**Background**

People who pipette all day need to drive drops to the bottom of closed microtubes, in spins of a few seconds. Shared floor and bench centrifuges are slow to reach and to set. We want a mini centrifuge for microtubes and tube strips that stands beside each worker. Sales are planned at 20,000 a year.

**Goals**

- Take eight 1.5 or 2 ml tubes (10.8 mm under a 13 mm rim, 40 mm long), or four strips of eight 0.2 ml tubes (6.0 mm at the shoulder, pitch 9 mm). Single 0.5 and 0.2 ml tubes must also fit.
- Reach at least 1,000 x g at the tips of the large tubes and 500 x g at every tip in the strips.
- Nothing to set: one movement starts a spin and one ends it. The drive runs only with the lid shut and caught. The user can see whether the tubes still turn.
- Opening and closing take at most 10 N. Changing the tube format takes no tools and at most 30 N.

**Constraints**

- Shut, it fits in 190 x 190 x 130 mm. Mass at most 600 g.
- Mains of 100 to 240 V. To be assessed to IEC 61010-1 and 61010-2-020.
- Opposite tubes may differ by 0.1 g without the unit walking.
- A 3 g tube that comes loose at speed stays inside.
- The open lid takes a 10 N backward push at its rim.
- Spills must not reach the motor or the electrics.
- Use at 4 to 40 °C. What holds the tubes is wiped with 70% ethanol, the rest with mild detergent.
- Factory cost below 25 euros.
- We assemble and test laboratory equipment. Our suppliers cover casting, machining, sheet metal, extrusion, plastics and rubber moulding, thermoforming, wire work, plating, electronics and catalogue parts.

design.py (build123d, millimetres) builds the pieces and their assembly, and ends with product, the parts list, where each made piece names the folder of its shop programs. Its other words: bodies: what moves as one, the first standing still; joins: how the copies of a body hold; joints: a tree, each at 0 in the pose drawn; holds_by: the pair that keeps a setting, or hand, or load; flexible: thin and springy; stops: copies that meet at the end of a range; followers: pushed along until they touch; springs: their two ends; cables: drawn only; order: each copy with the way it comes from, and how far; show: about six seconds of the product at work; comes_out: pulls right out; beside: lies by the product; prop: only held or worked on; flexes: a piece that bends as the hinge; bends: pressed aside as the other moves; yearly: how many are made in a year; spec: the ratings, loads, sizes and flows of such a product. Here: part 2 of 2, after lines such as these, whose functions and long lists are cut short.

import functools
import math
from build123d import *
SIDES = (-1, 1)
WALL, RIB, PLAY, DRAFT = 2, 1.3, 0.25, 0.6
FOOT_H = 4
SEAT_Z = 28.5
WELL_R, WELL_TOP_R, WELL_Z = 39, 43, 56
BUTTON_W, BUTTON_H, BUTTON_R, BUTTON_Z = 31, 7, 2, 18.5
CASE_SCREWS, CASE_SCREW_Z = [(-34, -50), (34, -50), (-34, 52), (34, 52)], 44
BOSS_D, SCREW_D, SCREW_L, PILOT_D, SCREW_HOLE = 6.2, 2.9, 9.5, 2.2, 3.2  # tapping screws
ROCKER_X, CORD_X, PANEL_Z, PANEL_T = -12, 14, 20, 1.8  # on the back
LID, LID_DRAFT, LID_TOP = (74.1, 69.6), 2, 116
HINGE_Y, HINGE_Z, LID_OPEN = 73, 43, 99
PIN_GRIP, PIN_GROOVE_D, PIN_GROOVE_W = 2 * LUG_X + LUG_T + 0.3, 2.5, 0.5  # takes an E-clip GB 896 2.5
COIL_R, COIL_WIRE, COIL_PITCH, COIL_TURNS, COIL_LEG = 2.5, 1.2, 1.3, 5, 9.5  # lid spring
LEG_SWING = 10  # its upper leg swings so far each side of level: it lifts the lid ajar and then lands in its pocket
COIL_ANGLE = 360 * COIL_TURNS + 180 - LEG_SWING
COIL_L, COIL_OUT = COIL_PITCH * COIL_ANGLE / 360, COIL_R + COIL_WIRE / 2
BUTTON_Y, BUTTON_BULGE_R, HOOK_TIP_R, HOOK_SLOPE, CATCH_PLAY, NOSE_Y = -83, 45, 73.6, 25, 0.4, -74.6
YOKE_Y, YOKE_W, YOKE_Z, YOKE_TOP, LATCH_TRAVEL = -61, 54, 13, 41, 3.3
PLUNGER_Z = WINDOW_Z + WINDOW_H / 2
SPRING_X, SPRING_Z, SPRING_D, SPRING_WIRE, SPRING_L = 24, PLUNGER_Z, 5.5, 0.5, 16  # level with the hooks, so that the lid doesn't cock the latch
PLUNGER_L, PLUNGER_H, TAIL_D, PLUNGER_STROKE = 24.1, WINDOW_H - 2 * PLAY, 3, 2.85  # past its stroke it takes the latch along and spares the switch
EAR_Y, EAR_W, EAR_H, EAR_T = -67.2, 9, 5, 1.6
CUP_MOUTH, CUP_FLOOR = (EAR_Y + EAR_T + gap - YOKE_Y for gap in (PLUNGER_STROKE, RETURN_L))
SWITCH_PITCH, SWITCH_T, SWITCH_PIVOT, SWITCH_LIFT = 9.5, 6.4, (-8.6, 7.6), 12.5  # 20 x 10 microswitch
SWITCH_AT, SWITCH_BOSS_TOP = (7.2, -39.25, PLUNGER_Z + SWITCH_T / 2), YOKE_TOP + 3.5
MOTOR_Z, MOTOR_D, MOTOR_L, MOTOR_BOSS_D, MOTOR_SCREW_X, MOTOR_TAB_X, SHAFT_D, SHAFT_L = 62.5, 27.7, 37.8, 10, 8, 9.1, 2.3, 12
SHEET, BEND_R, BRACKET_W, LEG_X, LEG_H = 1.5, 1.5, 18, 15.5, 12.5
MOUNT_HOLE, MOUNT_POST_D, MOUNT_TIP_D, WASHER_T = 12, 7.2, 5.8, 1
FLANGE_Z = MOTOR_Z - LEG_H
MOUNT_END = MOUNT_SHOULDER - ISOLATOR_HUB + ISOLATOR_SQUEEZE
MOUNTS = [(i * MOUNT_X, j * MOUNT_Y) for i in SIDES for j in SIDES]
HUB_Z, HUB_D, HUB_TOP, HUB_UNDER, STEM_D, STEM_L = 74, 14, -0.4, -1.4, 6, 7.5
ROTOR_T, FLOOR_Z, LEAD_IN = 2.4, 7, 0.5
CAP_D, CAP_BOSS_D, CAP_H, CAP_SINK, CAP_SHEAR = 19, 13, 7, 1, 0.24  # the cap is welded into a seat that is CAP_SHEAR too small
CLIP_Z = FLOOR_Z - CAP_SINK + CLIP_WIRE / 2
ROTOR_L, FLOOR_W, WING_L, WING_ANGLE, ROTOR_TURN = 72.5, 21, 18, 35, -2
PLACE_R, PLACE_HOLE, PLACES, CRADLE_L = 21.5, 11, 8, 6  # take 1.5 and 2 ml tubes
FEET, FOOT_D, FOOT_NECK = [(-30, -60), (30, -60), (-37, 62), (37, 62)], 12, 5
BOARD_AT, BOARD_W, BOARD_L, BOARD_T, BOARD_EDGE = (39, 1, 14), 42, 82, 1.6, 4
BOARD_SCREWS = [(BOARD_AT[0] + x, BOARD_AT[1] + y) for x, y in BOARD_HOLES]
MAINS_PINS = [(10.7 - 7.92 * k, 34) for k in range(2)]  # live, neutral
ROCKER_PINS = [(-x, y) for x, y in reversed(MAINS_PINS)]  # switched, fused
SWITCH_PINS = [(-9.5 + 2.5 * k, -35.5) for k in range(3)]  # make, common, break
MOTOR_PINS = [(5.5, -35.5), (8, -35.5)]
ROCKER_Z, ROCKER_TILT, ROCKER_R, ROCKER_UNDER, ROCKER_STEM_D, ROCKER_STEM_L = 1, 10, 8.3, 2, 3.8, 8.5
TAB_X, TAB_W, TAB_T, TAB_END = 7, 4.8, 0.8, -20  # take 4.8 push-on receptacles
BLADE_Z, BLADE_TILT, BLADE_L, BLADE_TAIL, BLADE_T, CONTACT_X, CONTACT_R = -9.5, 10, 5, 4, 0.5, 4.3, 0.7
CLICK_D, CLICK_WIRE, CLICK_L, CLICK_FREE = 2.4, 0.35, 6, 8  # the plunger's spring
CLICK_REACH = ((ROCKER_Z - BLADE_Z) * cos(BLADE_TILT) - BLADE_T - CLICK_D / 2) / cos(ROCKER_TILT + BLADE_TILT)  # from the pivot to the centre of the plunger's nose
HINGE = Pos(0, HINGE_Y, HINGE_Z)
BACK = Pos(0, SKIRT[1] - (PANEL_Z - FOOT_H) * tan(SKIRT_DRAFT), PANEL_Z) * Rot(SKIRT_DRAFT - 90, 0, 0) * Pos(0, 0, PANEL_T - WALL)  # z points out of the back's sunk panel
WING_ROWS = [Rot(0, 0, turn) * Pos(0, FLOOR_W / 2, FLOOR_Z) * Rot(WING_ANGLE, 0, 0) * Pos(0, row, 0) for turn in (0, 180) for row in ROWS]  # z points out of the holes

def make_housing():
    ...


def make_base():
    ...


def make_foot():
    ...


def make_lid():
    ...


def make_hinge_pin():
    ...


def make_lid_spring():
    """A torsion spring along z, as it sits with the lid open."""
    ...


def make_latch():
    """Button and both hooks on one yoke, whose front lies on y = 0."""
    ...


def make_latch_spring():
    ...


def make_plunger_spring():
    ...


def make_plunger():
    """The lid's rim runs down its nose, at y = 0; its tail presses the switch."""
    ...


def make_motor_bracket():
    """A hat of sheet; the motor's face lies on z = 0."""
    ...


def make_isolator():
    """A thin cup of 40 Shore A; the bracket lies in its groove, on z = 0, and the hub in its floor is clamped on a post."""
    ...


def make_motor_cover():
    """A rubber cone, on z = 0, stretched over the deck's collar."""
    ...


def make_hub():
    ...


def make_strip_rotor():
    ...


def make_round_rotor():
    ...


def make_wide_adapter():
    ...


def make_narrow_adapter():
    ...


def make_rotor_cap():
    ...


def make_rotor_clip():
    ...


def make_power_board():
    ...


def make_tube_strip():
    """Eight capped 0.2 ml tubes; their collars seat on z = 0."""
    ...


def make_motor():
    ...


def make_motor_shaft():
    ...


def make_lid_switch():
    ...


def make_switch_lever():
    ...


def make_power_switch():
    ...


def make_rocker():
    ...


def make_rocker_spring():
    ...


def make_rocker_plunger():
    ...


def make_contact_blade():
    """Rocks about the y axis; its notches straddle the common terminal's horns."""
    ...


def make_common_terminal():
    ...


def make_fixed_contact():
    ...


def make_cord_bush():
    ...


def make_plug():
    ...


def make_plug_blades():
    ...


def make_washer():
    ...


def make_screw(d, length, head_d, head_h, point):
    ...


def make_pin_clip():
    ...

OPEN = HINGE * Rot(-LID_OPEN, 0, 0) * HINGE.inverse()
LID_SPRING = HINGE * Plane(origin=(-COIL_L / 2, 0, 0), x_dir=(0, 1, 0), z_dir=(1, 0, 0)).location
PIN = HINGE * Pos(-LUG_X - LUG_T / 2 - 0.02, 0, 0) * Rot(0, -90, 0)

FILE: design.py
MOTOR = Pos(0, 0, MOTOR_Z)
SPINDLE = Pos(0, 0, HUB_Z) * Rot(0, 0, ROTOR_TURN)
SPARE = Pos(104, 76, 0)
WIDE_PLACES, NARROW_PLACES = ([Pos(x, y) * place for place in GridLocations(15, 15, 4, 2)] for x, y in ((132, 133), (132, 163)))
STRIPS = [SPINDLE * row for row in WING_ROWS]
SWITCH = Pos(SWITCH_AT) * Rot(DRAFT, 0, 180) * Pos(0, 0, -SWITCH_T)  # flat under the drafted shelf
POWER_SWITCH = BACK * Pos(ROCKER_X, 0, 0)
ROCKER = POWER_SWITCH * Pos(0, 0, ROCKER_Z) * Rot(0, -ROCKER_TILT, 0)
BLADE = POWER_SWITCH * Pos(0, 0, BLADE_Z) * Rot(0, BLADE_TILT, 0)
CORD_BUSH = BACK * Pos(CORD_X, 0, 0)
PLUG = Pos(78, 142, 7) * Rot(0, 0, -45) * Rot(90, 0, 0)
FLIP = Rot(180, 0, 0)

if __name__ == "__main__":
    foot, spring, isolator, washer = make_foot(), make_latch_spring(), make_isolator(), make_washer()
    strip, cap, clip, wide, narrow = make_tube_strip(), make_rotor_cap(), make_rotor_clip(), make_wide_adapter(), make_narrow_adapter()
    screw, switch_screw, motor_screw = make_screw(SCREW_D, SCREW_L, 5.5, 2.4, 2.3), make_screw(2.2, 13, 4.2, 1.8, 1.8), make_screw(2.5, 4, 5, 2.1, 0.4)
    assembly = Compound(children=[
        Pos(0, 0, 0) * make_housing(),  # Housing-1
        Pos(0, 0, 0) * make_base(),  # Base-1
        *[Pos(x, y, FOOT_H) * foot for x, y in FEET],  # Foot
        OPEN * make_lid(),  # Lid-1
        PIN * make_hinge_pin(),  # Hinge pin-1
        PIN * Pos(0, 0, 0.02 - PIN_GRIP - PIN_GROOVE_W) * Rot(0, 0, -90) * make_pin_clip(),  # Pin clip-1
        LID_SPRING * make_lid_spring(),  # Lid spring-1
        Pos(0, YOKE_Y, 0) * make_latch(),  # Latch-1
        *[Pos(side * SPRING_X, YOKE_Y + WALL, SPRING_Z) * Rot(-90, 0, 0) * spring for side in SIDES],  # Latch spring
        Pos(0, NOSE_Y, PLUNGER_Z) * make_plunger(),  # Plunger-1
        Pos(0, EAR_Y + EAR_T, PLUNGER_Z) * Rot(-90, 0, 0) * make_plunger_spring(),  # Plunger spring-1
        SWITCH * make_lid_switch(),  # Lid switch-1
        SWITCH * make_switch_lever(),  # Switch lever-1
        *[SWITCH * Pos(side * SWITCH_PITCH / 2, 0) * FLIP * switch_screw for side in SIDES],  # Switch screw
        MOTOR * make_motor(),  # Motor-1
        MOTOR * make_motor_shaft(),  # Motor shaft-1
        MOTOR * make_motor_bracket(),  # Motor bracket-1
        *[MOTOR * Pos(side * MOTOR_SCREW_X, 0, SHEET) * motor_screw for side in SIDES],  # Motor screw
        *[Pos(x, y, FLANGE_Z) * isolator for x, y in MOUNTS],  # Isolator
        *[Pos(x, y, MOUNT_END) * FLIP * washer for x, y in MOUNTS],  # Washer
        *[Pos(x, y, MOUNT_END - WASHER_T) * FLIP * screw for x, y in MOUNTS],  # Screw
        *[Pos(x, y, BOARD_AT[2] + BOARD_T) * screw for x, y in BOARD_SCREWS],  # Screw
        *[Pos(x, y, CASE_SCREW_Z - WALL) * FLIP * screw for x, y in CASE_SCREWS],  # Screw
        Pos(0, 0, WELL_Z) * make_motor_cover(),  # Motor cover-1
        SPINDLE * make_hub(),  # Hub-1
        SPINDLE * make_strip_rotor(),  # Strip rotor-1
        SPARE * make_round_rotor(),  # Round rotor-1
        *[place * Pos(0, 0, CLIP_Z) * clip for place in (SPINDLE, SPARE)],  # Rotor clip
        *[place * Pos(0, 0, FLOOR_Z - CAP_SINK) * cap for place in (SPINDLE, SPARE)],  # Rotor cap
        *[place * wide for place in WIDE_PLACES],  # Wide adapter
        *[place * narrow for place in NARROW_PLACES],  # Narrow adapter
        *[place * strip for place in STRIPS],  # Tube strip
        Pos(BOARD_AT) * make_power_board(),  # Power board-1
        POWER_SWITCH * make_power_switch(),  # Power switch-1
        POWER_SWITCH * make_common_terminal(),  # Common terminal-1
        POWER_SWITCH * make_fixed_contact(),  # Fixed contact-1
        BLADE * make_contact_blade(),  # Contact blade-1
        ROCKER * make_rocker(),  # Rocker-1
        ROCKER * Pos(0, 0, -CLICK_L) * make_rocker_spring(),  # Rocker spring-1
        ROCKER * Pos(0, 0, -CLICK_REACH) * make_rocker_plunger(),  # Rocker plunger-1
        CORD_BUSH * make_cord_bush(),  # Cord bush-1
        PLUG * make_plug(),  # Plug-1
        PLUG * make_plug_blades(),  # Plug blades-1
    ])


def spot(place, x=0, y=0, z=0):
    return list((place * Pos(x, y, z)).position)


def way(place, x=0, y=0, z=1):
    return list((place * Pos(x, y, z)).position - place.position)


def copies(name, first, last):
    return [f"{name}-{k}" for k in range(first, last + 1)]


def lead(colour, *through, start="frame"):
    return {"d": 1.5, "finish": f"{colour} plastic", "through": [["frame" if k else start, point, heading] for k, (point, heading) in enumerate(through)]}


def pin(x, y):
    """Where a lead enters a plug on the board."""
    return [BOARD_AT[0] + x, BOARD_AT[1] + y, BOARD_AT[2] + BOARD_T + 7]


def moulded(folder, material, finish):
    return {"folder": folder, "material": material, "finish": finish}


def act(name, joint, grip, at, hold, by, *curve):
    return {"act": name, "joint": joint, "from": curve[0][0], "to": curve[-1][0], "grip": grip, "at": at, "hold": hold, "by": by, "curve": curve, "source": "worked"}


LID_RIM, LID_FRONT = (spot(OPEN, 0, 1 - LID[0], SEAT_Z + up) for up in (0.5, 20))
ROTOR_END, CLIP = spot(SPINDLE, ROTOR_L / 2, 0, FLOOR_Z - ROTOR_T / 2), ["Rotor clip-1", "Hub-1"]
MOTOR_UNIT = {"bought": "small brushed DC motor 385, 24 V, 9000 rpm", "material": "steel"}  # run on 15 V: 5500 rpm idle, 4750 to 5050 with a full rotor
LID_SWITCH_UNIT = {"bought": "changeover microswitch with a 16 mm lever, case 19.8 x 10.2 x 6.4, 5 A 250 V"}
POWER_SWITCH_UNIT = {"bought": f"snap-in mains rocker switch 21 x 15, on-off, 6 A 250 V, operating force 3 N (its spring 2 N/mm, free length {CLICK_FREE} mm)", "material": "pa66", "finish": "black plastic"}
CONTACT_PART = {**POWER_SWITCH_UNIT, "material": "brass", "finish": "silver-plated"}
PLUG_UNIT = {"bought": "each market's mains plug, drawn with two flat blades, on a 1.8 m flat cord 2 x 0.75 mm2, 250 V 6 A"}
ADAPTERS, LID_LIFT = copies("Wide adapter", 1, PLACES) + copies("Narrow adapter", 1, PLACES), ["Lid spring-1", "Lid-1"]
HOOKS, NOSE, CLICK = ["Latch-1", "Lid-1"], ["Plunger-1", "Lid-1"], ["Rocker plunger-1", "Contact blade-1"]
RISE, FALL = [0, 0, 1], [0, 0, -1]

product = {
    "name": "Mini centrifuge",
    "yearly": 20000,
    "pieces": {
        "Housing": moulded("housing", "ABS V0", "#f1f0ea plastic"),
        "Base": moulded("base", "ABS V0", "#f1f0ea plastic"),
        "Foot": moulded("foot", "rubber NBR", "black rubber"),
        "Lid": moulded("lid", "PC", "#33466f clear plastic"),
        "Latch": moulded("latch", "PC", "#4a4a58 clear plastic"),
        "Plunger": moulded("plunger", "acetal (POM)", "white plastic"),
        "Motor cover": moulded("motor_cover", "rubber EPDM", "black rubber"),
        "Strip rotor": moulded("strip_rotor", "PA6-GF30", "black plastic"),
        "Round rotor": moulded("round_rotor", "PA6-GF30", "black plastic"),
        "Rotor cap": moulded("rotor_cap", "PA6-GF30", "black plastic"),
        "Wide adapter": moulded("wide_adapter", "PP", "black plastic"),
        "Narrow adapter": moulded("narrow_adapter", "PP", "black plastic"),
        "Isolator": moulded("isolator", "silicone", "grey rubber"),
        "Rotor clip": {"folder": "rotor_clip", "material": "stainless spring steel 301", "finish": "stainless steel", "flexible": True},
        "Lid spring": {"folder": "lid_spring", "material": "stainless spring steel 301", "finish": "stainless steel"},
        "Latch spring": {"folder": "latch_spring", "material": "stainless steel 304", "finish": "stainless steel"},
        "Plunger spring": {"folder": "plunger_spring", "material": "stainless steel 304", "finish": "stainless steel"},
        "Hinge pin": {"folder": "hinge_pin", "material": "stainless steel 420", "finish": "stainless steel"},
        "Hub": {"folder": "hub", "material": "brass C360", "finish": "nickel"},
        "Motor bracket": {"folder": "motor_bracket", "material": "galvanised steel DX51D", "finish": "zinc steel"},
        "Power board": {"folder": "power_board", "material": "FR4", "finish": "green circuit board"},
        "Motor": {**MOTOR_UNIT, "finish": "zinc steel", "grams": 75,
                  "threads": [{"male": False, "d": 2.5, "pitch": 0.45, "from": [side * MOTOR_SCREW_X, 0, 0], "to": [side * MOTOR_SCREW_X, 0, -3]} for side in SIDES]},
        "Motor shaft": {**MOTOR_UNIT, "finish": "steel", "grams": 0.5},
        "Lid switch": {**LID_SWITCH_UNIT, "material": "pbt", "finish": "black plastic", "grams": 1.6},
        "Switch lever": {**LID_SWITCH_UNIT, "material": "stainless steel 301", "finish": "stainless steel", "grams": 0.15},
        "Power switch": {**POWER_SWITCH_UNIT, "grams": 1.7},
        "Rocker": {**POWER_SWITCH_UNIT, "grams": 0.9},
        "Rocker spring": {**POWER_SWITCH_UNIT, "material": "spring steel", "finish": "steel", "grams": 0.05},
        "Rocker plunger": {**POWER_SWITCH_UNIT, "grams": 0.02},
        "Contact blade": {**CONTACT_PART, "grams": 0.2},
        "Common terminal": {**CONTACT_PART, "grams": 0.35},
        "Fixed contact": {**CONTACT_PART, "grams": 0.5},
        "Cord bush": {"bought": "strain relief bushing, hole 10 x 9, flat cord 5.4 x 3.4", "material": "pa6", "finish": "black plastic", "grams": 1},
        "Plug": {**PLUG_UNIT, "material": "pvc", "finish": "black plastic", "grams": 8},
        "Plug blades": {**PLUG_UNIT, "material": "brass", "finish": "brass", "grams": 3},
        "Washer": {"bought": "penny washer M3, 12 x 1, zinc steel", "material": "steel", "finish": "zinc steel", "grams": 0.8},
        "Screw": {"bought": "TAPPING 2.9x9.5"},
        "Switch screw": {"bought": "TAPPING 2.2x13"},
        "Motor screw": {"bought": "ISO7045 M2.5x4"},  # with a locking patch
        "Pin clip": {"bought": "E-clip GB 896 2.5, stainless", "material": "stainless spring steel 301", "finish": "stainless steel", "grams": 0.06, "flexible": True},
        "Tube strip": {"bought": "strip of 8 PCR tubes 0.2 ml with caps, filled", "material": "PP", "finish": "#f3e6ea translucent plastic", "grams": 2.6, "prop": True},
    },
    "bodies": {
        "frame": ["Housing-1"],
        "lid": ["Lid-1"],
        "latch": ["Latch-1", "Lid switch-1", *copies("Switch screw", 1, 2)],
        "plunger": ["Plunger-1"],
        "spring leg": ["Lid spring-1"],
        "switch lever": ["Switch lever-1"],
        "rocker": ["Rocker-1", "Rocker spring-1"],
        "rocker plunger": ["Rocker plunger-1"],
        "contact blade": ["Contact blade-1"],
        "spindle": ["Motor shaft-1", "Hub-1"],
        "rotor": ["Strip rotor-1", "Rotor clip-1", "Rotor cap-1"],
        **{f"strip {k}": [f"Tube strip-{k}"] for k in range(1, 5)},
    },
    "joins": [
        ["Motor cover-1", "Housing-1", "press"],
        ["Hub-1", "Motor shaft-1", "press"],
        ["Pin clip-1", "Hinge pin-1", "snap"],
        ["Rotor cap-1", "Strip rotor-1", "weld"],  # both caps ultrasonically
        ["Rotor cap-2", "Round rotor-1", "weld"],
        *[[name, "Housing-1", "snap"] for name in ("Power switch-1", "Cord bush-1")],
        *[[name, "Base-1", "snap"] for name in copies("Foot", 1, 4)],
        *[[name, "Motor bracket-1", "snap"] for name in copies("Isolator", 1, 4)],
    ],
    "joints": [
        {"name": "button", "type": "slide", "on": "frame", "moves": "latch", "at": [0, BUTTON_Y, BUTTON_Z], "axis": [0, 1, 0], "range": [0, LATCH_TRAVEL]},
        {"name": "lid", "type": "hinge", "on": "frame", "moves": "lid", "at": spot(HINGE), "axis": [1, 0, 0], "range": [0, LID_OPEN], "holds_by": HOOKS},
        {"name": "spring leg", "type": "hinge", "on": "frame", "moves": "spring leg", "at": spot(HINGE), "axis": [1, 0, 0], "range": [0, 2 * LEG_SWING + 1], "flexes": "Lid spring-1"},
        {"name": "plunger", "type": "slide", "on": "frame", "moves": "plunger", "at": [0, NOSE_Y, PLUNGER_Z], "axis": [0, 1, 0], "range": [0, PLUNGER_STROKE]},
        {"name": "lid switch", "type": "hinge", "on": "latch", "moves": "switch lever", "at": spot(SWITCH, *SWITCH_PIVOT, SWITCH_T / 2), "axis": way(SWITCH, z=-1), "range": [0, 10.5]},
        {"name": "power", "type": "hinge", "on": "frame", "moves": "rocker", "at": spot(ROCKER), "axis": way(ROCKER, 0, 1, 0), "range": [0, 2 * ROCKER_TILT], "holds_by": CLICK},
        {"name": "rocker plunger", "type": "slide", "on": "rocker", "moves": "rocker plunger", "at": spot(ROCKER, z=-CLICK_L), "axis": way(ROCKER), "range": [0, 1]},
        {"name": "contact blade", "type": "hinge", "on": "frame", "moves": "contact blade", "at": spot(BLADE), "axis": way(BLADE, 0, -1, 0), "range": [0, 2 * BLADE_TILT]},
        {"name": "spin", "type": "hinge", "on": "frame", "moves": "spindle", "at": spot(MOTOR), "axis": RISE},
        {"name": "rotor", "type": "slide", "on": "spindle", "moves": "rotor", "at": spot(SPINDLE), "axis": RISE, "range": [0, 15], "comes_out": True, "holds_by": CLIP},
        *[{"name": f"strip {k}", "type": "slide", "on": "rotor", "moves": f"strip {k}", "at": spot(place), "axis": way(place), "range": [0, 21], "comes_out": True} for k, place in enumerate(STRIPS, 1)],
    ],
    "stops": [
        {"joint": "lid", "at": 0, "between": ["Lid-1", "Housing-1"]},
        {"joint": "lid", "at": LID_OPEN, "between": ["Lid-1", "Housing-1"]},
        {"joint": "spring leg", "at": 0, "between": ["Lid spring-1", "Housing-1"]},
        {"joint": "button", "at": 0, "between": ["Latch-1", "Housing-1"]},
        {"joint": "button", "at": LATCH_TRAVEL, "between": ["Latch-1", "Base-1"]},
        {"joint": "plunger", "at": 0, "between": ["Plunger-1", "Housing-1"]},
        {"joint": "plunger", "at": PLUNGER_STROKE, "between": ["Plunger-1", "Latch-1"]},
        *[{"joint": "power", "at": end, "between": ["Rocker-1", "Power switch-1"]} for end in (0, 2 * ROCKER_TILT)],
        {"joint": "contact blade", "at": 0, "between": ["Contact blade-1", "Power switch-1"]},
        {"joint": "contact blade", "at": 2 * BLADE_TILT, "between": ["Contact blade-1", "Fixed contact-1"]},
    ],
    "followers": [
        {"joint": "spring leg", "between": LID_LIFT, "toward": -1},
        {"joint": "button", "between": HOOKS, "toward": -1},
        {"joint": "plunger", "between": NOSE, "toward": -1},
        {"joint": "lid switch", "between": ["Switch lever-1", "Plunger-1"], "toward": -1},
        {"joint": "rocker plunger", "between": CLICK, "toward": -1},
        {"joint": "contact blade", "between": CLICK[::-1], "toward": 1},
    ],
    "bends": [CLIP],
    "springs": [
        *[{"copy": f"Latch spring-{k}", "from": ["latch", [side * SPRING_X, YOKE_Y + WALL, SPRING_Z]], "to": ["frame", [side * SPRING_X, YOKE_Y + WALL + SPRING_L, SPRING_Z]]}
          for k, side in enumerate(SIDES, 1)],
        {"copy": "Lid spring-1", "from": ["frame", spot(LID_SPRING, -COIL_LEG, -COIL_R)], "to": ["spring leg", spot(LID_SPRING * Rot(0, 0, COIL_ANGLE), COIL_LEG, -COIL_R, COIL_L)]},
        {"copy": "Plunger spring-1", "from": ["plunger", [0, EAR_Y + EAR_T, PLUNGER_Z]], "to": ["latch", [0, YOKE_Y + CUP_FLOOR, PLUNGER_Z]]},
        {"copy": "Rocker spring-1", "from": ["rocker plunger", spot(ROCKER, z=-CLICK_L)], "to": ["rocker", spot(ROCKER)]},
    ],
    "cables": [  # the cord is flat and 1.8 m long; the leads have slack, and plugs or insulated receptacles on board and rocker
        {"d": 4.4, "finish": "black rubber", "through": [["frame", spot(PLUG, z=35), way(PLUG)], ["frame", [34, 104, 3], [-1, -0.3, 0.1]],
                                                         ["frame", spot(CORD_BUSH, z=5.6), way(CORD_BUSH, z=-1)], ["frame", spot(CORD_BUSH, z=-8.4), way(CORD_BUSH, z=-1)]]},
        *[lead(colour, (spot(CORD_BUSH, side, 0, -8.4), way(CORD_BUSH, z=-1)), ([25 + side, 43 + side, 36], [1, -0.3, 0]), (pin(*at), FALL))
          for colour, side, at in zip(("brown", "blue"), (1, -1), MAINS_PINS)],
        *[lead("brown", (spot(POWER_SWITCH, x, 0, TAB_END), way(POWER_SWITCH, z=-1)), ([10, 38 + x / 2, 31], [1, 0, 0]), (pin(*at), FALL)) for x, at in zip((TAB_X, 0), ROCKER_PINS)],
        *[lead(colour, (spot(SWITCH, x, -9.3, SWITCH_T / 2), [0, 1, 0]), ([22, -31, 31 - 2 * rank], [1, -0.5, -0.3]), (pin(*at), FALL), start="latch")
          for rank, (colour, x, at) in enumerate(zip(("red", "yellow", "grey"), (0.8, -8, 8), SWITCH_PINS))],
        *[lead(colour, (spot(MOTOR, side * MOTOR_TAB_X, 0, -MOTOR_L - 5), FALL), ([10 + 2 * side, -24, 17], [0.2, -1, 0.3]), ([26, -31, 26 - side], [1, 0, 0.2]), (pin(*at), FALL))
          for colour, side, at in zip(("red", "black"), SIDES, MOTOR_PINS)],
    ],
    "order": [
        {"put": ["Housing-1"]},
        {"group": "latch", "steps": [
            {"put": ["Latch-1"]},
            {"put": ["Lid switch-1", "Switch lever-1"], "from": FALL, "travel": 30},
            {"put": copies("Switch screw", 1, 2), "from": way(SWITCH, z=-1), "travel": 35},
            {"put": ["Plunger spring-1"], "from": [0, -1, 0], "travel": 20},
            {"put": ["Plunger-1"], "from": [0, -1, 0], "travel": 25}]},
        {"put": ["@latch"], "path": [[0, 7.8, 0], [0, 0, -45]]},
        {"put": copies("Latch spring", 1, 2), "from": FALL, "travel": 15},  # squeezed, slipped on to their pegs and let into their channels
        {"group": "drive", "steps": [
            {"put": ["Motor-1", "Motor shaft-1"]},
            {"put": ["Motor bracket-1"], "from": RISE, "travel": 30},
            {"put": copies("Motor screw", 1, 2), "from": RISE, "travel": 15},
            {"put": copies("Isolator", 1, 4), "from": RISE, "travel": 10}]},
        {"put": ["@drive"], "from": FALL, "travel": 85},
        {"put": copies("Washer", 1, 4), "from": FALL, "travel": 45},
        {"put": copies("Screw", 1, 4), "from": FALL, "travel": 55},
        {"put": ["Motor cover-1"], "from": RISE, "travel": 35},
        {"put": ["Hub-1"], "from": RISE, "travel": 12},  # with the shaft's rear end on an anvil
        {"put": ["Power switch-1", "Rocker-1", "Rocker spring-1", *CLICK, "Common terminal-1", "Fixed contact-1"], "from": way(BACK), "travel": 25},
        {"put": ["Cord bush-1"], "from": way(BACK), "travel": 12},
        {"group": "base", "steps": [
            {"put": ["Base-1"]},
            {"put": copies("Foot", 1, 4), "from": FALL, "travel": 8},
            {"put": ["Power board-1"], "from": RISE, "travel": 40},
            {"put": copies("Screw", 5, 8), "from": RISE, "travel": 40}]},
        {"put": ["@base"], "from": FALL, "travel": 45},
        {"put": copies("Screw", 9, 12), "from": FALL, "travel": 55},
        {"put": ["Lid spring-1"], "from": [0, 1, 0], "travel": 25},
        {"put": ["Lid-1"], "from": [0, 0.5, 1], "travel": 25},
        {"put": ["Hinge pin-1"], "from": [-1, 0, 0], "travel": 60},
        {"put": ["Pin clip-1"], "from": [0, 1, 0], "travel": 12},
        *[{"group": group, "steps": [{"put": [name]}, {"put": [f"Rotor clip-{k}"], "from": RISE, "travel": 20}, {"put": [f"Rotor cap-{k}"], "from": RISE, "travel": 20}]}
          for k, (group, name) in enumerate((("rotor", "Strip rotor-1"), ("spare", "Round rotor-1")), 1)],
        {"put": ["@rotor"], "from": RISE, "travel": 15},
        *[{"put": [f"Tube strip-{k}"], "from": way(place), "travel": 21} for k, place in enumerate(STRIPS, 1)],
        {"put": ["@spare"], "from": [1, 0, 0], "travel": 60},
        {"put": ADAPTERS, "from": RISE, "travel": 20},
        {"put": ["Plug-1", "Plug blades-1"], "from": [0, 1, 0], "travel": 60},
    ],
    "beside": ["Round rotor-1", *ADAPTERS],
    "show": [
        {"move": {"power": 2 * ROCKER_TILT}, "seconds": 0.4},
        {"move": {"lid": LID_OPEN}, "seconds": 1.4},
        {"move": {"spin": 2880}, "seconds": 3, "steady": True},
        {"move": {"button": LATCH_TRAVEL}, "seconds": 0.3},
        {"move": {"lid": 0, "button": LATCH_TRAVEL}, "seconds": 1},
        {"move": {"button": 0}, "seconds": 0.2},
    ],
    "spec": {
        "volts": 230, "watts": 20, "rpm": 5000, "rcf": 1360, "grams": 500,  # 20 W only at the start; rcf at the tubes' tips in the round rotor, 1240 in the strip rotor
        "mates": [["Strip rotor-1", "pitch 9"], ["Strip rotor-1", "tube 0.2 hole"], ["Round rotor-1", "tube 1.5 hole"],
                  ["Wide adapter-1", "tube 0.5 hole"], ["Narrow adapter-1", "tube 0.2 hole"]],
        "wetted": ["Tube strip-1"], "meets": ["water", "ethanol"], "range_c": [4, 40],
        "acts": [
            act("press the lid's release button", "button", "Latch-1", [0, BUTTON_Y, BUTTON_Z], "Housing-1", copies("Latch spring", 1, 2), [0, 5], [LATCH_TRAVEL, 9]),
            act("swing the lid up", "lid", "Lid-1", LID_RIM, "Housing-1", [], [LID_OPEN - 2 * LEG_SWING, 0.35], [34, 0], [0, -0.27]),  # from ajar, against its weight
            act("pull the rotor off", "rotor", "Strip rotor-1", ROTOR_END, "Housing-1", [CLIP], [0, 8], [0.6, 16], [0.8, 4], [3, 0.3], [15, 0.3]),
            act("push the rotor on", "rotor", "Rotor cap-1", spot(SPINDLE, z=FLOOR_Z - CAP_SINK + CAP_H), "Housing-1", [CLIP], [15, -0.3], [2.8, 0], [1.3, 10], [0.7, 4], [0, 0]),
            act("turn the rotor to the next place", "spin", "Strip rotor-1", ROTOR_END, "Housing-1", ["drag of the motor's brushes"], [0, 3], [10, 2], [180, 2]),
            act("put a strip in its holes", "strip 2", "Tube strip-2", spot(STRIPS[1], z=3.5), "Strip rotor-1", [["Tube strip-2", "Strip rotor-1"]], [21, -0.02], [0, -0.02]),
            act("key press", "power", "Rocker-1", spot(POWER_SWITCH, 6.5, 0, 4.2), "Housing-1", ["Rocker spring-1", CLICK], [0, 3], [8, 2.4], [12, -0.2], [2 * ROCKER_TILT, -0.9]),  # the mains rocker
            act("close the lid until it latches", "lid", "Lid-1", LID_FRONT, "Housing-1", ["Lid spring-1", HOOKS, *copies("Latch spring", 1, 2), NOSE, "Plunger spring-1"],
                [0, 0.27], [34, 0], [LID_OPEN - 2 * LEG_SWING, -0.35], [80, 0.15], [96, 0.5], [96.4, 5.2], [96.8, 5.6], [97.1, 4.6], [97.4, 2.9], [98.7, 2], [LID_OPEN, 1]),
            act("tube from hole", "strip 2", "Tube strip-2", spot(STRIPS[1], z=3.5), "Strip rotor-1", [["Tube strip-2", "Strip rotor-1"]], [0, 0.03], [21, 0.03]),
        ],
    },
}
